Our regional health service fits people who have lost a whole leg at the hip. We are tendering for a complete prosthetic leg, from hip joint to foot, with a computer-controlled knee; our clinics make the pelvic socket.

1. Wearer up to 100 kg; 1,200 N from the ground in walking. It must pass ISO 10328 at the level for that weight, and nothing may slip under 50 N·m of twist.
2. It bolts to our socket anchor: four M6 screws on a 36 mm square. Tubes are 30 mm, and hip, knee and foot align on four-sided pyramids, 6° each way.
3. First size: left leg, knee axis 450 mm above the floor, EU 38 shoe. Knee and shin at most 90 mm wide, to go under trousers.
4. For sitting, the knee bends at least 110° and the hip 115°.
5. The knee resists 100 N·m from straight to 60°, for stairs and stumbles, and yields before it breaks. The hip resists 60 N·m.
6. The knee changes between free swing and full resistance within 0.2 s. If power fails, the wearer must still be able to stand on it.
7. 40 hours' use on a charge. A day's use is restored overnight, with no bare contacts. Rain and splashes do no harm.
8. 3.75 kg at most, shoe included.
9. 300 legs a year at a works cost of about €9,000 each. The electronics and the knee's brake must come out for service without breaking a glued joint.
10. The maker is a precision machine shop. It has no carbon lay-up, and no tool for a single part may cost more than €10,000.

The designer's answer:

**What the leg has to carry**

In normal use the foot gives the largest moment. At toe-off 1,200 N acts about 125 mm ahead of the ankle, which is 150 N·m. The knee must hold 100 N·m and the hip 60 N·m. The wearer supplies all the motion, so I need brakes and stops, and motors only to set a brake.

**A hip that stands firmly on its stop**

The simple hip is one hinge. With the stop pads where the body has room for them, a hinge at the upper rear pin gives them a lever of 38 mm: 60 N·m makes 1.6 kN, or 7.3 MPa on two pads of 18 × 6 mm. I use a four-bar instead, with two 100 mm links behind and two 28 mm links in front. When the hip is straight its turning centre lies 43 mm from that pin, in line with the rear links. The lever grows to 73 mm and the pads see 3.8 MPa.

The hip damper works on the upper front pin and needs no power. Its 22 mm bore less a 10 mm rod leaves 302 mm². At 60 N·m the rod pulls at most 4.4 kN, so the oil reaches 147 bar, and a relief shim lifts at 165 bar. The fitter sets stance resistance and stride with two needles. A torsion spring starts the swing.

**Holding the knee with oil**

A gear motor strong enough to resist 100 N·m would be heavy and would drain the cell. A rotary vane brake would fit inside the knee, but a vane 12 mm deep and 35 mm wide at 12 mm mean radius needs 100 / (0.00042 × 0.012), nearly 200 bar, with long edges to seal. A piston seals on round faces, so I choose a linear damper in the open back of the shin.

Its rod pushes on a crank 22 mm from the knee axis. The lever is 20.2 mm when the knee is straight, so 100 N·m is 4.9 kN, and on a 25 mm piston that is 101 bar. A relief valve opens at 150 bar, or 7.4 kN. At 60° the lever has shrunk to 17.7 mm and the knee still holds 130 N·m before it yields.

That 7.4 kN sizes the pivots. Two full-complement needle bearings take 3.7 kN each against a static rating of 11 kN. The upper pin runs in two lined bushes, 10 mm in bore and 10 mm long, at 37 MPa. Both suit a 7075 head milled from a block.

Bending and straightening each have a rotary spool, so each resistance is set alone. Solenoids would draw current all the time they hold; a spool stays where its gear and seal leave it. Ports and notches lie in opposed pairs, so the oil hardly pushes a spool sideways. I estimate 0.022 N·m to turn one, against 0.04 N·m rated from a 12 mm gear motor. The full 120° at 1,150°/s takes 0.10 s. If the supply fails, a reserve on the board drives the bending spool to its bleed hole and the straightening spool open.

The oil that the rod displaces goes to a sprung reservoir. Its 7 bar on the rod's 78 mm² gives 55 N, which gently straightens the knee.

**Shin, alignment joints and foot**

A carbon frame would be lightest, but the shop cannot lay one up. Milling it means about 5 kg of billet and a narrow pocket 220 mm deep. I have it investment cast in A356, with 2.5 mm walls, thick flanks between the knee axle and the damper's lower pivot, and the pylon clamp in one piece with it. Both pivot lines are reamed, and the faces inside the ears cut, in one set-up, so the casting's tolerance does not reach the knee's end play. Titanium inserts carry the axle in the soft casting.

Each alignment receiver grips its pyramid with four M8 set screws. At 15 N·m a screw presses with 15 / (0.2 × 0.008), or 9.4 kN. I estimate about 650 MPa in the receiver, still to be tested, and that rules out aluminium. In steel the two angled adapters would weigh 299 g. I have them made in titanium Ti-6Al-4V, which is dearer but 44% lighter and saves 130 g. They are cast, because their shape would waste much bar; cast, the alloy yields at about 760 MPa, so the test has little to spare. The ankle receiver is turned from 42CrMo4, hardened and tempered.

The tubes are drawn 7075, 30 × 2 mm. Their section modulus of 1,155 mm³ turns 150 N·m into 130 MPa, and 135 MPa where the pylon is bored for the ankle receiver. The thigh tube takes up to 163 N·m if the relief valve opens at 25° of bend, which is 141 MPa. The pylon is cut to the wearer's length at its top, clear of that fit.

The keel and sole springs are bought in carbon-epoxy, rated for 100 kg. Making them would need the lay-up that we lack.

At 300 a year, injection moulds do not pay. Case, hood and covers are printed, and the stop pads are sawn from one polyurethane strip.

**Cell, cables and water**

Walking takes about 85 mA and rest 17 mA. With nine tenths of the time walked, that averages 78 mA, and a 3.3 Ah cell lasts 42 hours. An inductive receiver under the rear cover charges it, so there are no contacts. Sixteen hours' wear uses 1.25 Ah, about four hours at 0.3 A.

Cell and main board sit in a gasketed case in front of the damper. The knee angle sensor has its own board under a hood, read from two magnets in the knee head. Four cables leave the case through a slit grommet, and the angle sensor's cable through a notch sealed with silicone. The motor leads run in a loop below the damper's lower pivot, where movement is least.

**Assembly and service**

The damper is built, filled under vacuum and set on a test stand. Case and damper, already wired together, go down into the frame as one. Two screws hold the stop bridge and two stub axles hold the damper. Then come the knee head and axle, the pylon, the foot, and last the hip on its adapters. For service the pylon and rear cover come off and their two plugs are parted; the charger's plug needs its glue-lined sleeve cut and later renewed. The pivot caps pull out with a hook, and head, case and damper lift out together with no other bond broken; a key undoes the thread locker on their screws and stub axles. The same push-in caps cover the ends of the damper's upper pin, because glued ones would have to be broken to part damper and knee head.

**Against the brief**

1. *Strength:* 1,200 N and ISO 10328 are to be tested, the cast frame first. *Twist:* a tube clamp holds about 90 N·m at a friction of 0.15, and the ankle press fit an estimated 95 N·m; to be tested with the rest of the load path.
2. *Interfaces:* met; four M6 holes on 36 mm, 30 mm tubes, and 7° of tilt at each pyramid.
3. *Size:* met; the knee axis is at 450 mm, the shoe is EU 38, and the knee is 78.4 mm wide over its axle caps.
4. *Bend:* met; knee 125°, hip 130°.
5. *Resistance:* met by calculation; the knee can hold at least 130 N·m from straight to 60°, and the hip resists 60 N·m at 147 bar, from about 37° between thigh and pelvis (47° between rear links and pelvis) to straight; beyond that it bends freely for sitting. *Yielding:* the relief valve limits the knee to 163 N·m; that no piece breaks below this is to be tested.
6. *Change of resistance:* 0.10 s at motor speed; starting time and the power-fail run are to be tested. *Power failure:* standing on a bent knee is not secured. The 0.4 mm bleed hole passes about 13 ml/s at 101 bar, so under 100 N·m the knee would sink some 75° a second. The hole must shrink, or the spool must park shut.
7. *Charge:* not shown; 42 hours is only 5% over, on estimated currents and a new cell. The draw must be measured and the cell's ageing allowed for, with a larger cell if it falls short. Four hours restore a day. *Rain:* to be tested.
8. *Mass:* missed. I estimate 4.18 kg, 0.43 kg too much, with the cast frame and the hip body as the heaviest pieces. A weight list must show where the pieces, these two first, lose that before the strength test. The titanium adapters are to be tested at the set screws' 650 MPa.
9. *Cost:* not costed; the whole leg must be priced against the €9,000. The cast frame, drawn tubes, printed covers, sawn pads and bought foot springs serve it; the titanium adapters add to it. *Service:* missed; taking them out of the leg cuts the glue-lined sleeve on the charger's plug. That plug must become a pair with its own seal, small enough for the opening under the rear cover.
10. *Maker:* no lay-up is needed; the tools for the castings and the foot shell's mould are not costed, and each needs a quote to hold against the €10,000.

I accept some weak spots. The crank's lever falls as the knee bends: resistance drops below 100 N·m past 73°, is 54 N·m at 90°, and is gone at 107°. Each pyramid needs a shim ground to suit at assembly. The hip's turning centre stands 130 mm ahead of the knee, so full load straight over the knee would put 156 N·m on the hip pads, about 10 MPa. Alignment must bring the load line forward, and the pads need a test at that figure. If they crush, metal still catches the wearer: once they have given 2.5 of their 3 mm, which is 2.5 / 73 or 2° past straight, the rear links stand against the hip body. The test must cover that contact too.

I have not yet put the remaining weight savings, the glue-free plug or the cure for the bleed into the model that follows. All three hold up its release, because the brief demands them.

design.py (build123d, millimetres) builds the pieces and their assembly, and ends with product, the parts list, where each made piece names the folder of its shop programs. Its other words: bodies: what moves as one, the first standing still; joins: how the copies of a body hold; joints: a tree, each at 0 in the pose drawn; after: joints that move first; stops: copies that meet at the end of a range; loops: pins that close a linkage; springs: their two ends; order: each copy with the way it comes from, and how far; show: about six seconds of the product at work; stands: false if it is held, hung or bolted down; mounted: what a wall, door or bench holds; along: threaded on before the wire is fixed; in_place: wound, tied or threaded where it sits; carries: the load of its use; yearly: how many are made in a year; spec: the ratings, loads, sizes and flows of such a product; drives: what moves each axis; harnesses: wires and cables with their ends, holds and runs, cut to length. Part 1 of 4:

FILE: design.py
"""Prosthetic leg: four-bar hip, angled thigh adapters, hydraulic knee with two motor valves, pylon and spring foot in a trainer."""

import functools
import math
from dataclasses import dataclass

from build123d import *


UP, DOWN, FORE, AFT, FAR, NEAR = (0, 0, 1), (0, 0, -1), (1, 0, 0), (-1, 0, 0), (0, 1, 0), (0, -1, 0)
SIDES = (-1, 1)
ON_BASE = (Align.CENTER, Align.CENTER, Align.MIN)


@dataclass(frozen=True)
class Drilling:
    """A hole from `at` along `way`; with a pitch it is tapped, over `thread` or right through."""
    at: tuple
    way: tuple
    d: float
    depth: float
    pitch: float = 0
    thread: float = 0
    flat: bool = False
    ream: bool = False
    sink: float = 0


def polar(start, length, angle):
    return start[0] + length * math.cos(math.radians(angle)), start[1] + length * math.sin(math.radians(angle))


def lean(low, high):
    return math.degrees(math.atan2(high[0] - low[0], high[1] - low[1]))


def xz(point, y=0):
    return point[0], y, point[1]


def cross_bore(point, half, d, **more):
    """A hole right through, from side to side."""
    return Drilling(xz(point, -half), FAR, d, 2 * half, **more)


def side_bores(point, half, d, depth, **more):
    """A hole in each side face."""
    return [Drilling(xz(point, s * half), (0, -s, 0), d, depth, **more) for s in SIDES]


def radial_hole(outer, angle, z, d, depth, **more):
    """A hole toward the axis of a round piece."""
    return Drilling((*polar((0, 0), outer / 2, angle), z), (*polar((0, 0), -1, angle), 0), d, depth, **more)


# ---- Fits and common sizes
LEAD_IN, EDGE = 0.3, 0.8
RUN = 0.04  # off a shaft that turns or slides
GROUND = 0.01  # off a ground journal under needles
LINED = 0.02  # off a pin in a PTFE-lined bush: f7
PRESS = 0.04
BOND = 0.1  # off a bonded spigot
CENTRE_D = 2  # 60 degree centre holes
FINE = 1  # pitch of the fine threads
RELIEF, RELIEF_DROP = 1.6, 1.5  # thread relief: width, and how far under the thread's diameter
GROOVE_WIDTH = {1: 1.3, 1.5: 2, 2: 2.65}  # O-ring grooves by cord: 14 to 15% squeeze, 70% full
GROOVE_DEPTH = {1: 0.85, 1.5: 1.28, 2: 1.72}
SEAL_LEAD, SEAL_LEAD_ANGLE = 1.5, 15  # the cone over which a rod enters its seals
STOP_STRIP, STOP_THICK = 18, 3  # polyurethane strip of 95 Shore A, for all end stops
HEAD_SINK = {4: 8.96, 5: 11.2, 6: 13.44}  # ISO 10642 heads

# ---- Skeleton: (forward, up) from the knee axis, along the shin
KNEE_HEIGHT, SHIN_LEAN = 450, 8
KNEE_RANGE, HIP_RANGE = 125, 130
CRANK_PIN, LOWER_PIVOT = (-21, 7), (-5, -155)
DAMPER_LENGTH = math.dist(CRANK_PIN, LOWER_PIVOT)
STROKE = DAMPER_LENGTH - math.hypot(*LOWER_PIVOT) + math.hypot(*CRANK_PIN)
TUBE_D, TUBE_BORE = 30, 26  # modular 30 mm tube system
PYLON_TOP, PYLON_LENGTH = -210, 125
THIGH_LENGTH, LOWER_ANGLE, UPPER_ANGLE = 91, 28, 15

# ---- Modular pyramid and receiver: heights from the pyramid's seat
DOME_R, DOME_D = 25, 35
NECK_Z, PYRAMID_TOP, PYRAMID_NECK, PYRAMID_D, PYRAMID_FLARE = 6, 17, 12, 21, 14
DOME_Z = NECK_Z - math.sqrt(DOME_R**2 - (PYRAMID_D / 2) ** 2)
SPIGOT_D, SPIGOT_LENGTH = 20, 9  # M20 x 1
# Each pyramid's shim is ground to suit its two threads, 0.6 to 1.6 thick (0.01 is 3.6 degrees), so that its faces stand square at 120 N m and 38 kN
TIMING_SHIM, SHIM_SEAT_D = 1, 41
NECK_R, SPIGOT_FLAT, LOCK_DEPTH, LOCK_SCREW = 3.2, 9, 5.3, (5, 5)  # a set screw on the spigot's flat then keeps it from turning
RECEIVER_POCKET, RECEIVER_CORNER, RECEIVER_ROOF, SEAT_D = 26, 8, 19, 32  # a square pocket, in which the pyramid tilts 7 degrees each way
BARREL_R, BARREL_TOP, BARREL_CROWN = 15, (16.5, 21), (7, 26)
GRIP_Z, SET_SCREW_LENGTH = 13, 14
GRIP = (PYRAMID_NECK / 2 + (GRIP_Z - NECK_Z) * math.tan(math.radians(PYRAMID_FLARE)), GRIP_Z)
SET_SCREW_PLACES = [Rot(0, 0, a) * Pos(xz(polar(GRIP, SET_SCREW_LENGTH, -PYRAMID_FLARE))) * Rot(0, 90 + PYRAMID_FLARE, 0) for a in (0, 90, 180, 270)]
SET_SCREW_HOLES = [Drilling(tuple(p.position), tuple(-Plane(p).z_dir), 8, 11, pitch=1.25) for p in SET_SCREW_PLACES]


def lock_thread(seat, wall):
    """The thread for the lock screw of the pyramid on `seat`, from `wall` off its axis."""
    place = seat * Pos(-wall, 0, -LOCK_DEPTH)
    return Drilling(tuple(place.position), tuple(Plane(place).x_dir), LOCK_SCREW[0], wall - SPIGOT_FLAT, pitch=0.8)


# ---- Thigh adapters: lengths along the tube, from the kink
KINK_Z = 11
THROAT_D, THROAT_END, THROAT_BLEND, PASSAGE_D, PASSAGE_START = 29, 7, 3, 22, 2
SLEEVE_D, SLEEVE_START, SLEEVE_END = 35, 19, 44.5
TUBE_STOP, SLIT, SLIT_SAW_D, SLIT_SAW_OUT = 21, 1.6, 32, 27
SLIT_SAW_Z = (36, 41.5)  # two long and two short slits make the sleeve a collet
RING_BORE, RING_D, RING_START, RING_WIDTH, UPPER_RING_TURN = 34, 39.5, 28.5, 14.5, 15
RING_LUG, RING_SCREW, LUG_HALF, LUG_HOLLOW, PINCH_SEAT = 26, 21, 9, 6, 4.5


def pinch_holes(point, half=LUG_HALF):
    """Counterbore, clearance and M5 thread across a slit lug."""
    return [Drilling(xz(point, -half - 3), FAR, 9, half + 3 - PINCH_SEAT, flat=True), Drilling(xz(point, -PINCH_SEAT), FAR, 5.5, PINCH_SEAT, flat=True),
            Drilling(xz(point), FAR, 5, half, pitch=0.8)]


RING_HOLES = pinch_holes((-RING_SCREW, RING_WIDTH / 2))
KEEPER_ANGLE, KEEPER_SCREW = 254, (2.5, 3)
KEEPER_HOLES = [radial_hole(RING_D, KEEPER_ANGLE, RING_WIDTH / 2, 5, 0.6, flat=True), radial_hole(RING_D, KEEPER_ANGLE, RING_WIDTH / 2, KEEPER_SCREW[0], 3, pitch=0.45)]
KEEPER_PLACE = Pos(0, 0, KINK_Z) * Rot(0, LOWER_ANGLE, 0) * Rot(0, 0, KEEPER_ANGLE) * Pos(RING_BORE / 2, 0, RING_START + RING_WIDTH / 2)
KEEPER_SEAT = Drilling(tuple(KEEPER_PLACE.position), tuple(-Plane(KEEPER_PLACE).x_dir), 3.3, 3)  # the screw's tip keeps the slack ring on its sleeve

# ---- Shin frame: height, back, front, widest line, half width, fullness of the calf, angle of the ridge
FRAME_ROWS = [(-250, -21.5, 20.5, 0, 21, 2, 74), (-228, -23, 23, 0.5, 22.5, 2, 74), (-208, -25.5, 26, 1, 24.3, 2, 73), (-190, -30, 28.8, 1.5, 26.8, 2.1, 72),
              (-172, -36, 31.7, 2, 29.6, 2.3, 71), (-155, -42.5, 34.5, 3, 32, 2.5, 70), (-137, -47.5, 37.7, 4.5, 33.5, 2.7, 68), (-118, -49.5, 41, 6.5, 34.3, 2.9, 65),
              (-98, -50.5, 43.8, 8.8, 34.8, 3.1, 61), (-78, -51, 46, 10.8, 35.1, 3.3, 58), (-60, -51.5, 47.4, 12, 35.3, 3.5, 55), (-45, -52, 48.1, 12.6, 35.5, 3.7, 53),
              (-30, -52.5, 48.4, 12.7, 35.7, 3.8, 51), (-8, -53, 48.7, 12.7, 36, 3.9, 50), (18, -53.5, 49, 12.7, 36.3, 4, 49)]
FRAME_WALL, FRAME_END, RIDGE = 2.5, -247, 0.5
BROW_Z, BROW_RISE, BROW_SPREAD = -47, 0.9, 9  # the swell under the kneeling pad
FRONT_CENTRE, FRONT_R, FRONT_LEAN = 12.7, 35.7, 0.7
EAR_R = 14
CALF_EDGE = [(-12, -60, 0), (-29, -87, 90), (-43, -105, 30), (-58, -136, 0)]
THROAT_EDGE = [(-14, -17.5, -7), (-17.5, -43, -12)]
BROW_EDGE = (60, 3)
CREASE, CREASE_DEPTH = [(-19, -70), (45, 20)], 1
BOSS_Y, BOSS_AT, BOSS_R = 35.8, (0.5, -2.5), 15
KNEE_PAD_Y, STUB_PAD_Y, DRAFT = 30, 25.5, 0.3  # thick flanks tie the knee axle to the damper's pivot
DRAFT_GAP = 0.07  # a flange that is pressed home meets the drafted flank with its lower edge
KNEE_PAD = [(-19, -175), (19.5, -175), (18.5, 25), (-18, 25)]
LEDGE_ANGLE, LEDGE_OUT = 50, 30  # the two ledges on which the stop bridge stands
KNEE_INSERT_D, INSERT_BORE = 15, 12.03  # pressed in, both inserts close to 12.01 in line; an ear bears 46 MPa when the relief valve opens
STUB_D, STUB_BUSH_D, STUB_BUSH_LENGTH, STUB_FLANGE_D = 12, 14, 6, 20  # ISO 3547 flanged bush
INSERT_SEAT_D, INSERT_SEAT_Y = 18.5, 30.4  # spot faces inside both ears, cut in the set-up that reams them, set the head's end play
FRAME_PIVOTS = [cross_bore((0, 0), BOSS_Y, KNEE_INSERT_D, ream=True), cross_bore(LOWER_PIVOT, 33, STUB_BUSH_D, ream=True)]

# ---- The frame's foot is the pylon's clamp; its slit also drains the shin
CLAMP_TOP, CLAMP_LUG, CLAMP_BLEND = -207, 27, 16
CLAMP_SCREWS = [(-20.5, -220), (-20.5, -237)]
CLAMP_SAW_D, CLAMP_SAW_AT = 40, (-33.5, -219)
CLAMP_BORE = Drilling((0, 0, FRAME_END), UP, TUBE_D + RUN, PYLON_TOP - FRAME_END, flat=True, ream=True, sink=TUBE_D + 1)
CLAMP_HOLES = [h for p in CLAMP_SCREWS for h in pinch_holes(p, 16)]

# ---- Rear cover and its window: x across, y up the calf, z outward
HATCH_LEAN = 19
HATCH = Plane(origin=(-33.6, 0, -179), x_dir=NEAR, z_dir=xz(polar((0, 0), -1, HATCH_LEAN)))
WINDOW, WINDOW_R = (22, 25), 4.5
REAR_COVER, REAR_COVER_R, REAR_COVER_RISE, REAR_COVER_EDGE = (27, 42), 10, 4.5, 3.5
REAR_SCREW_Y, REAR_SCREW_SEAT = 16, 1.4
COIL_D, COIL_HEIGHT, COIL_TOP = 19, 3, 2.8
CHARGER_SEAT_D, CHARGER_SEAT_DEPTH = 19, 0.6  # a dish centres the charger and four magnets hold it
CHARGER_MAGNET, CHARGER_MAGNETS = (5, 3), [(s * 8, t * 10.8) for s in SIDES for t in SIDES]
HATCH_THREADS = [Drilling(tuple(HATCH.from_local_coords((0, s * REAR_SCREW_Y, 1))), tuple(-HATCH.z_dir), 2, 5, pitch=0.4) for s in SIDES]

# ---- Kneeling pad
PAD_THICK, PAD_BOTTOM, PAD_HEIGHT, PAD_ARC = 1.5, -32, 35, 60

# ---- Knee head and axle
HEAD_HALF, HEAD_TOP, HEAD_BACK, HUB_R = 26.9, 16, -35, 18
NOSE, NOSE_UNDER, NOSE_HOLLOW = 42, -5, 6.5
NOSE_CORNER = [(30, HEAD_HALF), (NOSE, 12.5)]
PYRAMID_X = 4
FORK_HALF, FORK_FLOOR = 15.2, -10.5
AXLE_D, TRUNNION_D, TRUNNION_NECK, TRUNNION_HALF = 12, 10, 9.4, 26.1
NEEDLE_CUP_D, NEEDLE_WIDTH, LIP_SEAL_WIDTH = 16, 10, 3  # HN1210 full-complement cups, greased behind lip seals: 3.7 kN each at relief, C0 11 kN
CUP_FIT = 0.03  # off their seats: R6, as drawn cups need in light metal
CRANK_BUSH_D, CRANK_BUSH_LENGTH = 12, 10  # ISO 3547 bushes on a stainless trunnion: 37 MPa at relief
RETAINER_D, RETAINER_THICK = 14, 1  # room for the caps that are pushed into the trunnion's ends
WASHER_D, WASHER_THICK, INSERT_FACE_Y = 24, 1, 28
INSERT_FLANGE, INSERT_SHOULDER_D, AXLE_HALF = 1.5, 18, 36.2  # the inserts' flanges and the axle's caps stand clear of the cast skin
CAP_D, CAP_THICK = 18, 3
CAP_HOLE = Drilling((0, 0, CAP_THICK), DOWN, 4.5, CAP_THICK, sink=HEAD_SINK[4])
MAGNET_D, MAGNET_HEIGHT, MAGNET_ANGLES = 6, 3, (-55, -105)  # unlike poles outward
HEAD_SEATS = side_bores((0, 0), HEAD_HALF, NEEDLE_CUP_D - CUP_FIT, NEEDLE_WIDTH + LIP_SEAL_WIDTH + 0.2, flat=True, ream=True, sink=NEEDLE_CUP_D + 0.6)
RETAINER_SEATS = side_bores(CRANK_PIN, HEAD_HALF, RETAINER_D, RETAINER_THICK, flat=True)
HEAD_BORES = [cross_bore((0, 0), HEAD_HALF, AXLE_D + 0.3, ream=True), cross_bore(CRANK_PIN, HEAD_HALF, CRANK_BUSH_D, ream=True), *RETAINER_SEATS]
HEAD_LOCK = lock_thread(Pos(PYRAMID_X, 0, HEAD_TOP), PYRAMID_X - FORK_FLOOR)
HEAD_THREAD = Drilling((PYRAMID_X, 0, HEAD_TOP - TIMING_SHIM), DOWN, SPIGOT_D, SPIGOT_LENGTH + 2, pitch=FINE, thread=SPIGOT_LENGTH + 0.5, flat=True)
MAGNET_HOLES = [Drilling(xz(polar((0, 0), HUB_R, a)), xz(polar((0, 0), -1, a)), MAGNET_D + 0.1, MAGNET_HEIGHT + 0.3, flat=True) for a in MAGNET_ANGLES]
AXLE_HOLES = [Drilling((0, 0, s * AXLE_HALF), (0, 0, -s), 4, 11, pitch=0.7, thread=8.5) for s in SIDES]

# ---- Stop bridge
BRIDGE_BACK, BRIDGE_TOP, BRIDGE_BOTTOM = HUB_R + STOP_THICK, NOSE_UNDER - STOP_THICK, -32
BRIDGE_R = FRONT_R - FRAME_WALL - 0.08
EXTENSION_PAD_X, EXTENSION_PAD_HALF, EXTENSION_PAD_MITRE = 31, 22.5, 38  # 4 MPa at 100 N m
FLEXION_PAD_Y, FLEXION_PAD_Z, FLEXION_PAD_WIDTH = 21, -21, 11
BRIDGE_SCREW_Z, BRIDGE_SCREW_X, SPOT_FACE_D = (-14, -25), 48.2, 6.5
BRIDGE_THREADS = [Drilling((FRONT_CENTRE + BRIDGE_R, 0, z), AFT, 3, 9, pitch=0.5, thread=7) for z in BRIDGE_SCREW_Z]
FRAME_SCREW_HOLES = [Drilling((BRIDGE_SCREW_X + 1, 0, z), AFT, d, depth, flat=True) for d, depth in ((SPOT_FACE_D, 1), (3.6, 4.5)) for z in BRIDGE_SCREW_Z]
SENSOR_BOARD, SENSOR_THICK, SENSOR_Z, SENSOR_GAP = (27, 17), 1, -18, 0.3
SENSOR_HOLES = [(s * 10, -1) for s in SIDES]
SENSOR_THREADS = [Drilling((BRIDGE_BACK, -x, SENSOR_Z + y), FORE, 2, 7.5, pitch=0.4, thread=6) for x, y in SENSOR_HOLES]
HOOD_HALF, HOOD_TOP, HOOD_BOTTOM, HOOD_HEIGHT, HOOD_WALL, HOOD_SCREW_SEAT = 14.8, 9.8, -13, 5.3, 1, 3

# ---- Electronics case: x across, y up the shin's front, z toward the damper from the tray's rim
TRAY = Plane(origin=(25, 0, BRIDGE_BOTTOM), x_dir=NEAR, z_dir=xz(polar((0, 0), 1, 175)))
CASE_HALF, CASE_TOP, CASE_END, CASE_WALL = 15.5, -7.5, -162.5, 1.5
RIM_DEPTH, RIM_EDGE, RIM_HALF, RIM_END, LID_THICK, LID_TOP = 4.7, 1.2, 22, (18, CASE_END - 3), 2, -4
LID_SCREWS = [(s * 19.6, y) for y in range(-10, -146, -45) for s in SIDES]
GASKET_WIDTH, GASKET_THICK, GASKET_SEAT = 2, 2, 1.4
CELL_D, CELL_LENGTH, CELL_TOP, CELL_Z = 18.4, 68, -8, -9.7
MAIN_BOARD, MAIN_THICK, MAIN_Y, POST_HEIGHT = (30, 68), 1.6, -128, 1.2
BOARD_SEAT = Pos(0, MAIN_Y, -5.3) * Rot(-3, 0, 0)
MAIN_HOLES = [(s * 11.5, y) for y in (22, -30) for s in SIDES]
BOARD_CORNER, BOARD_HOLE_D, POST_D, POST_PILOT, PILOT_DEPTH = 2, 2.4, 5.5, 1.7, 5
# A socket's place on the board, how far above it its wires leave, and their bundle's diameter
LOW_SOCKETS = {"J3": (5.6, -24, 1.4, 2.2), "J4": (-5.1, -24, 1.4, 2.2), "J5": (3.2, -30.3, 1.4, 1.9), "J6": (-4.2, -30.3, -0.8, 1.6)}
GROMMET_HOLES = {ref: (x, y + rise, d) for ref, (x, y, rise, d) in LOW_SOCKETS.items()}
COLLAR_ROOM, COLLAR_Y, COLLAR_HEIGHT, GROMMET_THICK, GROMMET_SQUEEZE = (22, 14), -26.5, 10, 3, 0.3
RESERVE_AT, RESERVE_SIZE, RESERVE_ROOM = (0, -16), (26.5, 14, 3.4), 0.7  # the flat reserve capacitor with its tabs, under the board in a blister of the tray
BEEPER, SOUND_HOLE_D, SOUND_VENT = (7.8, 12), 5, (9, 0.3)
SENSOR_NOTCH_X, SENSOR_NOTCH = 12.5, (2.4, 6)
TRAY_SCREW_GRIP, TRAY_SCREW_WAY = 2, xz(polar((0, 0), 1, 70))  # slanted, so that a straight driver passes over the rim
TRAY_THREADS = [Drilling((32, s * 5.5, BRIDGE_BOTTOM - 1), TRAY_SCREW_WAY, 3, 10, pitch=0.5, thread=8) for s in SIDES]

# ---- Knee damper: x forward, z along the rod from the lower pivot
# Each chamber empties through its spool into the reservoir and refills past its ball. The oil, ISO VG 15, goes in under vacuum at the check plugs,
# while an M4 screw through the cap holds the reservoir's piston off its stop; with the plugs shut and that screw out, 0.9 ml stays in reserve.
# 100 N m at the straight knee is 4.9 kN and 101 bar. The relief valve lets the knee yield at 150 bar, 7.4 kN: 163 N m at 25 degrees, 120 at 65, 100 at 73 and 54 at 90.
# The crank is on dead centre at 107 degrees; past that, in kneeling, the knee folds freely onto its stop.
KNEE_MOMENT, RELIEF_BAR = 100, 150
BLOCK_HALF, BLOCK_FRONT, BLOCK_BACK, BLOCK_TOP, BLOCK_END = 17, 16, -31, 114, -12
BLOCK_SHOULDER, VALVE_FACE, BLOCK_WAIST, BLOCK_TOE = 73, 33, -13.3, 14.5
PIVOT_BOSS_D, PIVOT_BOSS_Y = 20, 24.2
FIN_X, FIN_END, FIN_GAP, FIN_DEPTH = range(-25, 11, 7), 63, 3.175, 2
BORE_D, BORE_FLOOR, ROD_D, ROD_THREAD = 25, 43, 10, 8
PISTON_Z, PISTON_HEIGHT = 76, 7
GLAND_D, GLAND_LENGTH, GLAND_THREAD, GLAND_FLANGE_D, FLANGE = 27, 28, 8, 29.5, 1.5
GUIDE_D, GUIDE_LENGTH, ROD_SEAL_Z, WIPER_Z, GLAND_SEAL_Z = 12, 14, -9.5, -2.5, -23.5
GUIDE_BORE = 10.05  # pressed in, it leaves the chromed rod 0.04 of play
EYE_R, EYE_HALF, EYE_DROP, EYE_BACK, ROD_STUD = 8, 14.6, 16.5, 11, 7.5
EYE_WASHER = (16, 10.2, 0.5)
RESERVOIR_D, RESERVOIR_TOP, RESERVOIR_CAP_D, RESERVOIR_CAP_LENGTH, KEY_AF = 20, 39, 22, 5, 5
FLOAT_Z, FLOAT_HEIGHT, FLOAT_NOSE_D, FLOAT_PILOT, FLOAT_RESERVE = 28, 7, 8, (13, 6), 3
FLOAT_TRAVEL = STROKE * (ROD_D / RESERVOIR_D) ** 2
FLOAT_THREAD = Drilling((0, 0, -FLOAT_PILOT[1]), UP, 4, 10, pitch=0.7, thread=8)
# 7 to 11 bar on the rod is the extension assist: 1.1 N m at the straight knee, 1.5 at 45 degrees. The flexion valve then keeps the knee straight until heel strike.
RESERVOIR_SPRING = dict(wire=2.6, outer=19, active_coils=6.5, free_length=48.5, fitted_length=FLOAT_Z - BLOCK_END - RESERVOIR_CAP_LENGTH)

# Turned from its first stop, a spool shows its two ports a bleed hole, then nothing (9 to 25 degrees), deepening notches (to 80) and the open windows.
# Ports, notches and windows lie in opposed pairs, so 150 bar push it sideways with 24 N at most; with the seal drained it takes 0.022 N m.
# Seal and gear hold it where it is set, with the motor off. The encoders count from the stops, to which the main board's reserve drives both spools when the power fails.
VALVE_RANGE, VALVE_SHUT, PORT_ANGLE, BLEED_ANGLE = 120, 17, 90, 14
VALVE_X, VALVE_Y, SPOOL_D, SPOOL_FOOT, SPOOL_TOP, SPOOL_ROOM, SPOOL_PLAY = -21.5, 7, 6, -6, 12.5, 13.5, 0.01
VALVE_SEATS = [Pos(VALVE_X, s * VALVE_Y) * Rot(0, 0, 90 + 90 * s) for s in SIDES]
SPOOL_SEAL_Z, SPOOL_SLOT, SPOOL_SLOT_DEPTH = 2.7, 2.52, 2.8
NOTCH_WIDTH, NOTCH_SAW_D, NOTCH_DEPTHS = 0.4, 16, {-40: -0.03, -75: 0.18, -105: 0.4}  # by degrees from the port
NOTCH_TURNS = (0, 180)
STOP_PIN, STOP_PIN_Z, STOP_PIN_REACH, FAN_DEPTH, FAN_REACH = (2, 8), -1.5, 6.5, 2.8, 7.6
STOP_PIN_ANGLE = 180 - VALVE_RANGE / 2
THRUST_D, THRUST_BORE, THRUST_HEIGHT = 8, 3.2, 3.5  # F3-8M ball thrust bearing, 425 N at most
GALLERY_D, PORT_D, RISER_D = 3, 2, 3.3
RISER_X, RISER_TOP, RISER_NOTCH_D = -19.7, 92, 11.5  # the long riser is drilled from above, out of a notch that takes the collet
PLUG_D, PLUG_LENGTH, PLUG_DEPTH = 4, 4, 4.2  # expander plug, size 4
RETURN_Z, PORT_Z, RELIEF_Z, FLEXION_Z, CHECK_Z, EXTENSION_Z = 38.5, 42.5, 45.5, 46.8, 56, 84.5
CROSSOVER_Z, CROSSOVER_D, CROSSOVER_DEPTH, PORT_CAP = (PORT_Z + RETURN_Z) / 2, 6.2, 5.5, (7, 3.5)  # under a cap, each outer port joins the return gallery
CHECK_SEAT_Y, BALL_D, BALL_ROOM_D, BALL_OFF = 3.5, 4, 5, 0.73  # a seated ball's centre, off the end of its room
PORT_PLUG, BONDED_SEAL = (6, 6), (10, 6.7, 1)  # M6 screw plug on a bonded seal
PLUG_REACH = PORT_PLUG[1] - BONDED_SEAL[2]
CHECK_SPRING = dict(wire=0.35, outer=3.2, active_coils=11, free_length=6.7, fitted_length=6.3)  # opens at 0.3 bar, and keeps its ball short of the riser at full flow
RELIEF_SEAT_X, RELIEF_SEAT_D, POPPET_CONE, POPPET_COLLAR, POPPET_STEM = -14.5, 1.7, (-0.4, 1), (4.4, 1.8), (2.6, 4.5)
# The middle riser refills both chambers through the open coils of this spring, behind the poppet's stem
RELIEF_SPRING = dict(wire=0.9, outer=4.7, active_coils=4.5, free_length=11.1, fitted_length=round(RELIEF_SEAT_X - POPPET_COLLAR[1] - BLOCK_BACK - PLUG_REACH, 2))  # 32 N
RELIEF_SCREW, SEAL_NUT = (6, 10), (6, 10, 5)  # 100 bar a turn: set on the test stand to 2 bar, then locked and sealed by the nut
PLATE_THICK, PLATE_FRONT = 13, BLOCK_WAIST - 0.2
PLATE_SCREWS = [(VALVE_X + t * 5.6, s * 14.4) for s in SIDES for t in SIDES]
MOTOR_D, MOTOR_LENGTH, MOTOR_SCREW_Y, MOTOR_BOSS_D, SHAFT_D, SHAFT_FLAT, SHAFT_LENGTH = 12, 34, 4.5, 4, 3, 2.5, 9.5
STUB_THREAD, STUB_TIP_Y, STUB_END_Y, STUB_KEY = 10, 11.7, 31.5, (KEY_AF, 3.5)
STUB_SHOULDER_Y = PIVOT_BOSS_Y - 5  # the journal goes on into the boss and keeps the bending off the thread
STUB_PILOT = Drilling((0, 0, STUB_END_Y), DOWN, STUB_KEY[0] + 0.1, STUB_KEY[1] + 2.5)
PIVOT_CAP_D, PIVOT_CAP_THICK, PIVOT_CAP_PEG, PIVOT_CAP_HOLE = 13.6, 1, (STUB_PILOT.d + 0.1, 5.5), 2  # pushed in; a hook in its hole pulls it out
TRUNNION_HOLES = [Drilling((0, 0, s * TRUNNION_HALF), (0, 0, -s), STUB_PILOT.d, STUB_PILOT.depth) for s in SIDES]  # for the same caps
PLUG_SEATS = [Drilling((VALVE_X, 0, VALVE_FACE), UP, PLUG_D, PLUG_DEPTH), Drilling((RISER_X, VALVE_Y, RISER_TOP), DOWN, PLUG_D, PLUG_DEPTH),
              Drilling((BLOCK_BACK, 0, RETURN_Z), FORE, PLUG_D, PLUG_DEPTH, flat=True), Drilling((BLOCK_BACK, -VALVE_Y - 1, FLEXION_Z), FORE, PLUG_D, PLUG_DEPTH, flat=True),
              Drilling((BLOCK_BACK + 3, VALVE_Y, EXTENSION_Z), FORE, PLUG_D, 6, flat=True)]
GALLERIES = [Drilling(p.at, p.way, GALLERY_D, depth) for p, depth in zip(PLUG_SEATS[2:], (22, 24, 20))]
SPOOL_PORTS = [h for z in (PORT_Z, RETURN_Z) for h in side_bores((VALVE_X, z), BLOCK_HALF, PORT_D, BLOCK_HALF - 1)]
RISERS = [*[Drilling((VALVE_X, y, VALVE_FACE), UP, RISER_D, CHECK_Z - VALVE_FACE) for y in (-VALVE_Y, 0, VALVE_Y)], Drilling(PLUG_SEATS[1].at, DOWN, RISER_D, RISER_TOP - CHECK_Z)]
BORE_MOUTH = BLOCK_TOP - GLAND_THREAD - 3.5
MAIN_BORES = [Drilling((0, 0, BLOCK_TOP), DOWN, GLAND_D, BLOCK_TOP - BORE_MOUTH, pitch=FINE, thread=GLAND_THREAD + 1.5, flat=True),
              Drilling((0, 0, BORE_MOUTH), DOWN, BORE_D, BORE_MOUTH - BORE_FLOOR, flat=True, ream=True, sink=BORE_D + 0.8)]  # the cone under each thread leads the seals in
SPOOL_BORES = [Drilling((VALVE_X, s * VALVE_Y, VALVE_FACE), UP, SPOOL_D, SPOOL_ROOM, flat=True, ream=True, sink=SPOOL_D + 0.6) for s in SIDES]
RELIEF_SEAT = Drilling((RELIEF_SEAT_X, 0, RELIEF_Z), FORE, RELIEF_SEAT_D, 2.2)
BLOCK_HOLES = [
    Drilling((0, 0, BLOCK_END), UP, RESERVOIR_D, RESERVOIR_TOP - BLOCK_END, flat=True, ream=True),
    Drilling((0, 0, BLOCK_END), UP, RESERVOIR_CAP_D, STUB_THREAD / 2 + 1 - BLOCK_END, pitch=FINE, thread=RESERVOIR_CAP_LENGTH + 1.5),  # wide past the cross holes
    *[Drilling((*p, VALVE_FACE), UP, 2.5, 6.6, pitch=0.45, thread=5.8) for p in PLATE_SCREWS],
    *side_bores((0, 0), PIVOT_BOSS_Y, STUB_D, PIVOT_BOSS_Y - STUB_SHOULDER_Y, flat=True, ream=True),
    *side_bores((0, 0), STUB_SHOULDER_Y, STUB_THREAD, 12, pitch=FINE, thread=10, flat=True),
    *side_bores((VALVE_X, CROSSOVER_Z), BLOCK_HALF, PORT_CAP[0], PORT_CAP[1] + 0.5, flat=True, ream=True),
    *side_bores((VALVE_X, CROSSOVER_Z), BLOCK_HALF, CROSSOVER_D, CROSSOVER_DEPTH, flat=True),
    *side_bores((VALVE_X, CHECK_Z), BLOCK_HALF, PORT_PLUG[0], BLOCK_HALF - CHECK_SEAT_Y, pitch=1, thread=PLUG_REACH + 1.5),
    Drilling((BLOCK_BACK, 0, RELIEF_Z), FORE, RELIEF_SCREW[0], RELIEF_SEAT_X - BLOCK_BACK, pitch=1, thread=PLUG_REACH + 1.5, flat=True),
    Drilling((VALVE_X, -CHECK_SEAT_Y, CHECK_Z), FAR, GALLERY_D, 2 * CHECK_SEAT_Y), RELIEF_SEAT, *PLUG_SEATS, *GALLERIES, *RISERS, *SPOOL_PORTS]
MOTOR_SCREWS = [(VALVE_X, s * VALVE_Y + t * MOTOR_SCREW_Y) for s in SIDES for t in SIDES]
MOTOR_SCREW_SUNK = PLATE_THICK - 1.4
PLATE_POCKETS = [Drilling(tuple(seat.position), DOWN, THRUST_D + 0.1, THRUST_HEIGHT - SPOOL_FOOT, flat=True) for seat in VALVE_SEATS]
PLATE_HOLES = [*[Drilling(tuple(seat.position), DOWN, MOTOR_BOSS_D + 0.1, PLATE_THICK) for seat in VALVE_SEATS],
               *[Drilling((*p, 0), DOWN, 2.7, PLATE_THICK) for p in PLATE_SCREWS],
               *[Drilling((*p, 0), DOWN, 3.2, MOTOR_SCREW_SUNK, flat=True) for p in MOTOR_SCREWS], *[Drilling((*p, 0), DOWN, 1.7, PLATE_THICK) for p in MOTOR_SCREWS]]
EYE_HOLES = [cross_bore((0, 0), EYE_HALF, TRUNNION_D, ream=True, sink=TRUNNION_D + 0.6),
             Drilling((0, 0, -EYE_DROP), UP, ROD_THREAD, ROD_STUD + 3, pitch=FINE, thread=ROD_STUD + 1.5, flat=True),
             Drilling((-EYE_BACK, 0, 0), FORE, 4, EYE_BACK - 4, pitch=0.7)]
GLAND_PIN_HOLES = [Drilling((0, s * 9, FLANGE), DOWN, 2.5, 2.5) for s in SIDES]
SPOOL_HOLES = [radial_hole(SPOOL_D, PORT_ANGLE - VALVE_RANGE, PORT_Z - VALVE_FACE, PORT_D, SPOOL_D), radial_hole(SPOOL_D, PORT_ANGLE + BLEED_ANGLE, PORT_Z - VALVE_FACE, 0.4, 2),
               radial_hole(SPOOL_D, STOP_PIN_ANGLE, STOP_PIN_Z, STOP_PIN[0] - 0.02, SPOOL_D + 1.5, ream=True)]
SPOOL_HOLLOW = Drilling((0, 0, SPOOL_TOP), DOWN, 3, 4.2)
PISTON_THREAD = Drilling((0, 0, PISTON_HEIGHT), DOWN, ROD_THREAD, PISTON_HEIGHT, pitch=FINE)
ROD_TOP = DAMPER_LENGTH - EYE_DROP
MOTOR_THREADS = [Drilling((0, s * MOTOR_SCREW_Y, 0), DOWN, 1.6, 2.6, pitch=0.35, flat=True) for s in SIDES]

# ---- Hip: (forward, up) from the seat of its pyramid
REAR_LOW, HIP_DAMPER_LOW = (-20, 29), (1, 20)
REAR_LINK, REAR_LINK_ANGLE, REAR_LINK_R = 100, 80, 9
FRONT_LINK, FRONT_LINK_ANGLE, FRONT_LINK_R, FRONT_LINK_THICK = 28, 107, 8, 7
HIP_CRANK, HIP_CRANK_ANGLE, PLATFORM_ANGLE = 20, 30, 45
REAR_HIGH = polar(REAR_LOW, REAR_LINK, REAR_LINK_ANGLE)
FRONT_HIGH = polar(REAR_HIGH, HIP_CRANK, HIP_CRANK_ANGLE)
FRONT_LOW = polar(FRONT_HIGH, -FRONT_LINK, FRONT_LINK_ANGLE)
HIP_HALF, HIP_CHEEK, HIP_SLOT, HIP_EDGE_R, LINK_THICK = 28, 20.8, 14.2, 6, 6
HIP_SLOT_FLOOR, HIP_SLOT_FRONT, HIP_WALL_TOP, HIP_SLOT_R, HIP_TOP = 9.5, 22, 76, 6.5, 120
HIP_WINDOW = (-11, 24, 11, 65)  # lightens the front wall, under the cover
SITTING_LINK_ANGLE = 79.16  # the rear link at the end of the hip's range
HEAD_PIN, HIP_LUG_R = polar((0, 0), HIP_CRANK, HIP_CRANK_ANGLE - PLATFORM_ANGLE), 8
HEEL_Z, HIP_PAD_X, HIP_PAD_WIDTH = HEAD_PIN[1] - HIP_LUG_R, -38, 6  # in stance the head's heel stands on two pads: 4 MPa at 60 N m
HIP_PAD_SEAT = [(*polar(polar(REAR_HIGH, HEEL_Z - STOP_THICK, PLATFORM_ANGLE + 90), HIP_PAD_X - s * 12, PLATFORM_ANGLE), 7) for s in SIDES]
HIP_CORNERS = [(-30, 0, 17), (21, 0, 10), (29, 24, 30), (34, 80, 30), (33, HIP_TOP, 8), (13, HIP_TOP, 8), (11, 96, 7), *HIP_PAD_SEAT, (-23.5, 58, 30), (-30, 36, 20)]
COVER_CORNERS = [(0, -2.5, 0), (32.5, -2.5, 22), (42.3, 87, 60), (39, HIP_TOP + 3, 12), (0, HIP_TOP + 3, 0)]
COVER_SEAM = [(17, -12, 0), (20, 15, 0), (24.5, 40, 50), (15, 75, 0), (9.5, 95, 20), (9.5, 115, 8), (32, 132, 0)]
COVER_SEAT_Y, COVER_EDGE_R, COVER_PLAY, COVER_LIP_R = 21, 11, 0.25, 23
COVER_OVAL, COVER_OVAL_AT = (7, 14), (30.8, 23.7, 21)
COVER_LINE, COVER_LINE_Y = [(32, 66, 0.4), (33.7, 95, 0.4)], 27
COVER_HOLLOW = [(-10, -COVER_PLAY), (21.5, -COVER_PLAY, 9.5), HIP_CORNERS[2][:2], HIP_CORNERS[3][:2], (33.5, HIP_TOP + COVER_PLAY, 8), (-10, HIP_TOP + COVER_PLAY)]
PIN_D, PIN_HALF, FRONT_PIN_HALF = 8, 25, 20.5
BUSH_D, BUSH_BORE, BUSH_LENGTH, BUSH_FLANGE_D, BUSH_FLANGE = 10, 8.03, 6.5, 15, 1  # ISO 3547 flanged bush
HIP_FACE = Plane(origin=xz(HIP_CORNERS[2]), x_dir=FAR, z_dir=xz(polar((0, 0), 1, -lean(HIP_CORNERS[2], HIP_CORNERS[3]))))
COVER_SCREWS, COVER_SCREW_SEAT = [(s * 17, y) for y in (6, 48) for s in SIDES], 3
HIP_COVER_THREADS = [Drilling(tuple(HIP_FACE.from_local_coords(p)), tuple(-HIP_FACE.z_dir), 3, 8, pitch=0.5, thread=6) for p in COVER_SCREWS]
HIP_BORES = [cross_bore(REAR_LOW, HIP_CHEEK, BUSH_D, ream=True), cross_bore(FRONT_LOW, COVER_SEAT_Y, BUSH_D, ream=True),
             Drilling(xz(HIP_DAMPER_LOW, HIP_HALF), NEAR, PIN_D, HIP_HALF + PIN_HALF, flat=True, ream=True),  # its screw draws the damper's pin against this hole's floor
             Drilling(xz(HIP_DAMPER_LOW, -HIP_HALF), FAR, 4.5, HIP_HALF - PIN_HALF, sink=HEAD_SINK[4])]
HIP_THREAD = Drilling((0, 0, TIMING_SHIM), UP, SPIGOT_D, HIP_SLOT_FLOOR + 4, pitch=FINE, thread=HIP_SLOT_FLOOR + 2.5, flat=True)
HIP_LOCK = lock_thread(Rot(0, 180, 0), 24)
PIN_HOLES = [Drilling((0, 0, s * PIN_HALF), (0, 0, -s), 4, 11, pitch=0.7, thread=8.5) for s in SIDES]
LINK_SEAT = PIN_HALF - HIP_HALF + LINK_THICK
REAR_LINK_HOLES = [h for x in (0, REAR_LINK) for h in (Drilling((x, 0, 0), UP, PIN_D, LINK_SEAT, flat=True, ream=True),
                                                      Drilling((x, 0, LINK_THICK), DOWN, 4.5, LINK_THICK - LINK_SEAT, sink=HEAD_SINK[4]))]
# The front pins slide in by hand; a set screw in each eye of the links stands on a flat of its pin
FRONT_LINK_Y, PIN_FLAT, PIN_FLAT_WIDTH, LINK_GRUB = 9.5, 3.6, 4.763, (4, 4)
FRONT_LINK_HOLES = [Drilling((x, 0, FRONT_LINK_THICK), DOWN, PIN_D, FRONT_LINK_THICK, ream=True, sink=PIN_D + 0.6) for x in (0, FRONT_LINK)]
LINK_GRUB_HOLES = [Drilling((x, FRONT_LINK_R, FRONT_LINK_THICK / 2), NEAR, LINK_GRUB[0], FRONT_LINK_R - 3, pitch=0.7) for x in (0, FRONT_LINK)]
# The socket's wall clears body and cover over the whole range. The plate is screwed to the socket first, then the bent hip to the plate.
PLATFORM_Z, PLATFORM_FRONT, PLATFORM_BACK, HIP_FORK_ROOF = 32, 2, -50, 21
SOCKET_PLATE, SOCKET_THICK, SOCKET_PATTERN, SOCKET_SCREW_X = 54, 10, 36, 12  # for a four-hole socket anchor, M6 on a 36 square
SOCKET_X = -30
HIP_HEAD_HOLES = [*[cross_bore(p, HIP_CHEEK, BUSH_D, ream=True) for p in ((0, 0), HEAD_PIN)],
                  *[Drilling((SOCKET_X + s * SOCKET_SCREW_X, 0, PLATFORM_Z), DOWN, 6.4, PLATFORM_Z - HIP_FORK_ROOF) for s in SIDES]]
SOCKET_HOLES = [*[Drilling((s * SOCKET_PATTERN / 2, t * SOCKET_PATTERN / 2, 0), UP, 6.6, SOCKET_THICK, sink=HEAD_SINK[6]) for s in SIDES for t in SIDES],
                *[Drilling((s * SOCKET_SCREW_X, 0, SOCKET_THICK), DOWN, 6, SOCKET_THICK, pitch=1) for s in SIDES]]
# Stance winds a torsion spring on the upper rear pin to 1.7 N m, which starts the swing
HIP_WIRE, HIP_COIL_R, HIP_BEND_R, HIP_COILS, HIP_PRELOAD, HIP_LEG_RISE = 2.5, 9, 5, 9, HIP_RANGE + 5, 30
ARBOR_D, ARBOR_HALF = 15, HIP_SLOT - 0.2

# ---- Hip damper: z along the rod from its lower pin
# One tube, filled under vacuum at the upper needle with oil of 100 cSt; a closed-cell sleeve in the rib takes up the rod's 2.4 ml.
# In bending the oil lifts the piston's upper shim, and the rod's share leaves by the bypass. From 32 to 47 degrees the piston covers that:
# the lower needle brakes the swing and so sets the stride. In stance the upper needle resists, and the lower chamber refills past the ball.
# 60 N m is 3.1 to 4.4 kN: at most 147 bar, 66 MPa in the tube and 134 MPa in the stud's round neck. At 165 bar the lower shim lifts against its disc springs.
HIP_MOMENT, HIP_RELIEF_BAR = 60, 165
HIP_DAMPER_LENGTH = math.dist(HIP_DAMPER_LOW, FRONT_HIGH)
HIP_TUBE_D, HIP_TUBE_START, HIP_TUBE_TOP, HIP_FOOT, HIP_FOOT_X, HIP_FLAT_Y = 27.6, 16, 77, 8, 9.5, 11.5
HIP_RIB, HIP_RIB_Y, HIP_RIB_R, HIP_RIB_HOLLOW = 30, 10.7, 8.8, 8.5  # the spring's leg passes on its far side
HIP_BORE_D, HIP_BORE_FLOOR, NUT_ROOM_D, NUT_ROOM_FLOOR = 22, 20, 16, 16
HIP_GLAND_D, HIP_GLAND_THREAD, HIP_GLAND_LENGTH, HIP_GLAND_SEAL_Z, HIP_ROD_SEAL_Z = 24, 5.5, 13, -10.7, -4.5
HIP_PISTON_Z, HIP_PISTON_HEIGHT, HIP_PISTON_HUBS, HIP_STROKE = 54, 7, (0.4, 1.2), 30.6
VALVE_SHIM, STOP_SHIM = (17, 11, 0.5), (14, 8, 1)  # DIN 988 shim rings
DISC_SPRING, DISC_FITTED, DISC_COUNT = (16, 8.2, 0.4), 0.73, 3  # DIN 2093 C16, 0.9 high when free; the nut sets them to 104 N on the test stand
RELIEF_NUT = (ROD_THREAD, 13, 4)
PISTON_PORT_R, PISTON_NOTCH_END, PISTON_NOTCH = 7, 8.8, (2.381, 1)  # a notch leads each port past the shim that is not its own
CHECK_PORTS, RELIEF_PORTS = (30, 150, 210, 330), (90, 270)
RELIEF_NUT_Z = HIP_PISTON_Z - VALVE_SHIM[2] - DISC_COUNT * DISC_FITTED - RELIEF_NUT[2]
HIP_STUD_END, HIP_STUD_LAND, HIP_NECK_R = 47, 0.8, 1.5
HIP_SHOULDER = HIP_PISTON_Z + HIP_PISTON_HEIGHT + HIP_PISTON_HUBS[1] + STOP_SHIM[2]
HIP_NECK = (HIP_SHOULDER - HIP_STUD_LAND - 2 * math.sqrt(HIP_NECK_R**2 - (HIP_NECK_R - RELIEF_DROP / 2) ** 2), HIP_SHOULDER - HIP_STUD_LAND)
FOAM_AT, FOAM_D, FOAM_BORE, FOAM_Z, FOAM_LENGTH = (HIP_RIB_R - HIP_RIB, HIP_RIB_R - HIP_TUBE_D / 2), 13, 3, 24.5, 42
CUP_PLUG_D, CUP_PLUG_HEIGHT, CUP_PLUG_WALL = 14, 5, 0.75  # DIN 443
LANE_X, LANE_Y = -15.5, 4.5  # the gallery that joins needles, bypass and ball to the sleeve's room
REFILL_Z, HIP_SEAT_Z, NEEDLE_Z, LANE_JOINT_Z, BYPASS_Z, SPILL_Z = 24.5, 31.2, (39, 62.5), 44, 48, 68.5
BALL_PLUG = (6, 6)  # expander plug, size 6
NEEDLE_TIP, NEEDLE_CONE, NEEDLE_THREAD, NEEDLE_PITCH, NEEDLE_HEAD = (1.6, 11.7), (2.4, 16.3), (4, 21, 24.5), 0.5, (5, 25.8)  # diameters, and distances behind the rod's axis
NEEDLE_SEAT, NEEDLE_SEAL, NEEDLE_SLOT, PORT_END = 13.6, 27.3, (0.8, 1), 9
HIP_EYE_D, HIP_EYE_HALF, HIP_EYE_FLAT_D, SPACER_D, LINK_SPACER_D = 16.5, 5.8, 6, 10, 11
SPACER_LENGTH = HIP_SLOT - HIP_FLAT_Y - BUSH_FLANGE - 0.2
HIP_FOOT_BORE = Drilling((0, HIP_FLAT_Y, 0), NEAR, BUSH_D, 2 * HIP_FLAT_Y, ream=True)
HIP_TUBE_BORES = [Drilling((0, 0, HIP_TUBE_TOP), DOWN, HIP_BORE_D, HIP_TUBE_TOP - HIP_BORE_FLOOR, flat=True, ream=True),
                  Drilling((0, 0, HIP_BORE_FLOOR), DOWN, NUT_ROOM_D, HIP_BORE_FLOOR - NUT_ROOM_FLOOR, flat=True),
                  Drilling((0, 0, HIP_TUBE_TOP), DOWN, HIP_GLAND_D, HIP_GLAND_THREAD + 3, pitch=FINE, thread=HIP_GLAND_THREAD + 1.5)]
FOAM_BORES = [Drilling((*FOAM_AT, HIP_TUBE_TOP), DOWN, FOAM_D, HIP_TUBE_TOP - FOAM_Z, flat=True),
              Drilling((*FOAM_AT, HIP_TUBE_TOP), DOWN, CUP_PLUG_D, CUP_PLUG_HEIGHT + 0.5, flat=True, ream=True)]
HIP_PLUG_SEATS = [Drilling(at, way, PLUG_D, PLUG_DEPTH, flat=True) for at, way in (((LANE_X, LANE_Y, HIP_TUBE_TOP), DOWN), ((LANE_X, HIP_RIB_Y, SPILL_Z), NEAR),
                                                                                   ((-HIP_RIB, LANE_Y, BYPASS_Z), FORE), ((-HIP_RIB, LANE_Y, REFILL_Z), FORE))]
HIP_GALLERIES = [Drilling(p.at, p.way, *size) for p, size in zip(HIP_PLUG_SEATS, ((RISER_D, HIP_TUBE_TOP - LANE_JOINT_Z), (GALLERY_D, HIP_RIB_Y + 3),
                                                                                  (PORT_D, HIP_RIB - PORT_END), (GALLERY_D, HIP_RIB - PORT_END)))]
HIP_CHECK_HOLES = [Drilling((LANE_X, LANE_Y, HIP_TUBE_START), UP, d, depth)
                   for d, depth in ((BALL_PLUG[0], BALL_PLUG[1] + 0.7), (BALL_ROOM_D, HIP_SEAT_Z - HIP_TUBE_START), (GALLERY_D, LANE_JOINT_Z - HIP_TUBE_START))]
NEEDLE_HOLES = [h for z in NEEDLE_Z for h in (  # guide, thread and seat are cut in one set-up
    Drilling((-HIP_RIB, LANE_Y, z), FORE, NEEDLE_HEAD[0], HIP_RIB - NEEDLE_HEAD[1] + 0.9, flat=True, ream=True, sink=NEEDLE_HEAD[0] + 0.6),
    Drilling((-HIP_RIB, LANE_Y, z), FORE, NEEDLE_THREAD[0], HIP_RIB - NEEDLE_SEAT, pitch=NEEDLE_PITCH, thread=HIP_RIB - NEEDLE_THREAD[1] + 2, flat=True),
    Drilling((-NEEDLE_SEAT, LANE_Y, z), FORE, PORT_D, NEEDLE_SEAT - PORT_END))]
HIP_PISTON_THREAD = Drilling((0, 0, HIP_PISTON_HEIGHT + HIP_PISTON_HUBS[1]), DOWN, ROD_THREAD, HIP_PISTON_HEIGHT + sum(HIP_PISTON_HUBS), pitch=FINE)
PISTON_PORTS = [Drilling((*polar((0, 0), PISTON_PORT_R, a), HIP_PISTON_HEIGHT), DOWN, PORT_D, HIP_PISTON_HEIGHT + 0.5) for a in CHECK_PORTS + RELIEF_PORTS]

HIP_EYE_BORE = cross_bore((0, HIP_DAMPER_LENGTH), HIP_EYE_HALF, BUSH_D, ream=True)

# ---- Ankle and foot: x and z from the ground under the knee
RECEIVER_SHOULDER, TRIM_HEIGHT, RECEIVER_PASSAGE, RECEIVER_ROOT_R = 30, 2.5, 22, 1.5
# The receiver's spigot is pressed into the bored pylon, wet with retaining compound: at 14 MPa the fit stays shut under 170 N m of bending, and holds 7 kN or 95 N m of twist
PYLON_SEAT_D, PYLON_SEAT_LENGTH, PYLON_PRESS = 26.2, 45, 0.05
RECEIVER_MOUTH, RECEIVER_TAPER = 23.5, 30  # the spigot thins toward its tip, so that the tube takes over gently
RECEIVER_TOP = RECEIVER_SHOULDER + TRIM_HEIGHT + PYLON_SEAT_LENGTH
RECEIVER_DRAIN = radial_hole(40, 135, 6, 2, 6)
ANKLE_DROP = PYLON_LENGTH - PYLON_TOP + TRIM_HEIGHT + RECEIVER_SHOULDER
GAUGE_LENGTH, GAUGE_TOP, GAUGE_BORE = 24, -264, 20  # an open ring just over the spigot, so that the tube is cut to length at its top and drains
ANKLE_HEIGHT, ANKLE_R, ANKLE_END_R, ANKLE_BOLT_X = 18, 18, 9, 19
ANKLE_PYRAMID = Rot(0, 0, 90)
ANKLE_LOCK = lock_thread(ANKLE_PYRAMID, ANKLE_R)
ANKLE_HOLES = [Drilling((0, 0, -TIMING_SHIM), DOWN, SPIGOT_D, ANKLE_HEIGHT, pitch=FINE, thread=SPIGOT_LENGTH + 1, flat=True),
               *[Drilling((s * ANKLE_BOLT_X, 0, -ANKLE_HEIGHT), UP, 6, 14, pitch=1, thread=11.5) for s in SIDES]]
KEEL_HALF, KEEL_THICK, KEEL_TIP, KEEL_TAIL, KEEL_KNEE, KEEL_BALL, KEEL_TOE = 23, 6.5, 3, -48, 36, 56, 98
KEEL_PLAN = [(-105, 16.5), (-60, KEEL_HALF), (75, KEEL_HALF), (KEEL_TOE + 1, 16)]
TOE_BOLTS = [(78, s * 10) for s in SIDES]
INSOLE_Z, SHELL_WALL, SOLE_THICK = 14, 2.7, 4.5
SOLE_TOP = INSOLE_Z + SHELL_WALL + SOLE_THICK
SOLE_FLANK = [(-98, 0, 21.5), (45, 0, 36)]
SOLE_CIRCLES = [(-114, 0, 16.6), *SOLE_FLANK, (86, 0, 26.4), *SOLE_FLANK[::-1]]  # fills the shell from heel to toe
TOE_HOLES = [Drilling((*p, SOLE_TOP - SOLE_THICK), UP, 5.3, SOLE_THICK + KEEL_TIP, sink=HEAD_SINK[5]) for p in TOE_BOLTS]
CUSHION_X, CUSHION = -79, (44, 34)
# height, heel, toe, half width at the heel and at the front, fullness
SHOE_ROWS = [(10, -137, 119, 32, 47, 3), (21, -137, 119, 32.5, 47, 3), (30, -137, 116, 33, 46, 2.9), (38, -137, 106, 33.5, 43, 2.8), (46, -136.5, 84, 34, 39, 2.7),
             (54, -136, 56, 34, 35, 2.6), (64, -133.5, 31, 33.5, 32, 2.5), (76, -129.5, 9, 32.5, 30, 2.5), (88, -125, -7, 31, 30, 2.5), (100, -120, -16, 30, 30, 2.5),
             (110, -116, -19, 29, 30, 2.5)]
SHELL_HEEL = {64: 2, 76: 8, 88: 14, 100: 16, 110: 17}  # the ankle draws in from the shoe's heel
SHELL_RIM = [(-145, 78), (-10, 107)]
HEEL_LIP_X = -110  # the lip that catches the sole plate
SOCK_ROWS = [(0, -39, 23, 22), (6, -35, 23, 22), (11, -28, 18, 20), (17, -24, 12, 17)]  # height over the ankle block, back, front, half width
SOCK_MOUTH = [(17.7, 0), (17.7, 1.5), (20.5, 6), (20.5, 20)]  # tucked under the receiver's rim
SHOE_WALL, WELT_Z, OVERLAY, LACE_RISE, BOW_R = 3, 22, 0.9, 2.6, 10
OUTSOLE_ROWS = [(-1, -138, 120, 34, 48.5, 3), (8, -139.5, 122, 35, 49.5, 3), (WELT_Z, -138.5, 121, 34.5, 49, 3)]
TREAD = [(-150, 9, 0), (-105, 0, 120), (45, 0, 400), (130, 9, 0)]
COLLAR = [(-135, 94, 0), (-117, 93, 3), (-109, 79, 15), (-66, 60, 45), (-31, 87, 6), (-38, 103, 5), (-5, 100, 0)]
OVERLAYS = [[(-145, 20), (-134, 20), (-133, 61.5), (-118, 66), (-88, 60), (-82, 72), (-110, 104), (-145, 104)],  # back strap and heel tab
            [(-42, 90), (-36, 80), (5, 71.5), (44, 52.5), (72, 41), (72, 60), (-14, 94)],  # eyestay
            [(61, 20), (68, 20), (65, 41), (57, 43)],  # vamp stripe
            [(77, 20), (130, 20), (130, 60), (77, 60)],  # toe cap
            [(-42, 20), (-32, 20), (-3, 70), (-28, 75), (-62, 52)]]  # quarter
QUARTER_SEAMS = [[(x, 26, 0.5), (x + 23, 66, 0.5)] for x in (-36, -32)]
LACE_Z, LACE_HALF, LACE_WIDTH = (50, 55.5, 62, 69.5, 78, 87), 14, 6
EYELET, EYELET_D = (-20, 85), 3.5
LACE_D, LACE_END = 3.2, [(2, -6, 81), (11, -15, 80), (7, -28, 71), (0, -39, 57), (-4, -44, 43)]
SIDE_PANEL = [(-15, 41), (24, 22.5), (29, 22.5), (44, 52), (5, 71)]

# ---- Where the links stand
SHIN = Pos(0, 0, KNEE_HEIGHT) * Rot(0, SHIN_LEAN, 0)
DAMPER = SHIN * Pos(xz(LOWER_PIVOT)) * Rot(0, lean(LOWER_PIVOT, CRANK_PIN), 0)
ANKLE = SHIN * Pos(0, 0, -ANKLE_DROP)
KNEE_SEAT = SHIN * Pos(PYRAMID_X, 0, HEAD_TOP)
LOWER_SLEEVE = KNEE_SEAT * Pos(0, 0, KINK_Z) * Rot(0, LOWER_ANGLE, 0)
HIP = LOWER_SLEEVE * Pos(0, 0, THIGH_LENGTH) * Rot(0, -UPPER_ANGLE, 0) * Pos(0, 0, KINK_Z)
HIP_SEAT = HIP * Rot(0, 180, 0)
UPPER_SLEEVE = HIP_SEAT * Pos(0, 0, KINK_Z) * Rot(0, UPPER_ANGLE, 0)
HIP_HEAD = HIP * Pos(xz(REAR_HIGH)) * Rot(0, -PLATFORM_ANGLE, 0)
HIP_DAMPER = HIP * Pos(xz(HIP_DAMPER_LOW)) * Rot(0, lean(HIP_DAMPER_LOW, FRONT_HIGH), 0)
CASE = SHIN * TRAY.location
MAIN = CASE * BOARD_SEAT
GROMMET = CASE * Pos(0, MAIN_Y, COLLAR_HEIGHT - GROMMET_THICK)
SENSOR = SHIN * Plane(origin=(BRIDGE_BACK - SENSOR_GAP, 0, SENSOR_Z), x_dir=NEAR, z_dir=AFT).location
VALVES = [DAMPER * Pos(0, 0, VALVE_FACE) * seat for seat in VALVE_SEATS]
SPOOLS = [VALVES[0], VALVES[1] * Rot(0, 0, VALVE_RANGE)]
KEEL_UNDER = ANKLE * Pos(0, 0, -ANKLE_HEIGHT - KEEL_THICK)
KEEL_HOLES = [Drilling(tuple((KEEL_UNDER * Pos(s * ANKLE_BOLT_X, 0, 0)).position), tuple(Plane(ANKLE).z_dir), 6.6, KEEL_THICK, sink=HEAD_SINK[6]) for s in SIDES]


# ---- Sketches and features that many pieces share
def belt(circles):
    """The face inside a belt laid anticlockwise round circles (x, y, r); r = 0 is a corner, and a negative r a hollow."""
    spans, edges = [], []
    for a, b in zip(circles, circles[1:] + circles[:1]):
        outward = math.degrees(math.atan2(b[1] - a[1], b[0] - a[0]) - math.acos((a[2] - b[2]) / math.dist(a[:2], b[:2])))
        spans.append((polar(a, a[2], outward), polar(b, b[2], outward), b[2]))
    for (start, end, r), following in zip(spans, spans[1:] + spans[:1]):
        edges.append(Edge.make_line(start, end))
        if r:
            edges.append(Edge.make_tangent_arc(end, Vector(end) - Vector(start), following[0]))
    return Face(Wire(edges))


def corner(before, at, after):
    """The circle that rounds the corner `at` (x, y, r) of an anticlockwise outline."""
    if not at[2]:
        return at
    a, b = (Vector(before[:2]) - Vector(at[:2])).normalized(), (Vector(after[:2]) - Vector(at[:2])).normalized()
    centre = Vector(at[:2]) + (a + b) * (at[2] / abs(a.cross(b).Z))
    return centre.X, centre.Y, math.copysign(at[2], -a.cross(b).Z)


def rounded(corners):
    """A polygon of corners (x, y) or (x, y, radius)."""
    points = [(*c, 0)[:3] for c in corners]
    if sum(a[0] * b[1] - a[1] * b[0] for a, b in zip(points, points[1:] + points[:1])) < 0:
        points.reverse()
    return belt([corner(*three) for three in zip(points[-1:] + points, points, points[1:] + points[:1])])


def oblong(x0, y0, x1, y1, r=0):
    return rounded([(x0, y0, r), (x1, y0, r), (x1, y1, r), (x0, y1, r)])


def half_section(points):
    """Half the section of a round piece through (radius, z); a third number is the radius of the arc that leads there, + anticlockwise."""
    edges = []
    for a, b in zip(points[-1:] + points, points):
        start, end = Vector(a[:2]), Vector(b[:2])
        if len(b) == 2:
            edges.append(Edge.make_line(start, end))
            continue
        chord = end - start
        rise = math.copysign(abs(b[2]) - math.sqrt(b[2] ** 2 - chord.length**2 / 4), b[2])
        edges.append(Edge.make_three_point_arc(start, (start + end) / 2 + Vector(chord.Y, -chord.X).normalized() * rise, end))
    return Plane.XZ * Face(Wire(edges))


def stepped(start, outside, inside=(), lead=LEAD_IN):
    """Half the section of a piece of steps (diameter, z of its end), outside and inside, with a lead-in at both ends."""
    def wall(steps, out):
        points = [p for (d, end), begin in zip(steps, [start] + [z for _, z in steps]) for p in ((d / 2, begin), (d / 2, end))]
        (r0, z0), (r1, z1), c = points[0], points[-1], lead if out > 0 else min(lead, LEAD_IN)
        return [(r0 - out * c, z0), (r0, z0 + c), *points[1:-1], (r1, z1 - c), (r1 - out * c, z1)] if lead else points
    return half_section(wall(outside, 1) + (wall(inside, -1)[::-1] if inside else [(0, outside[-1][1]), (0, start)]))
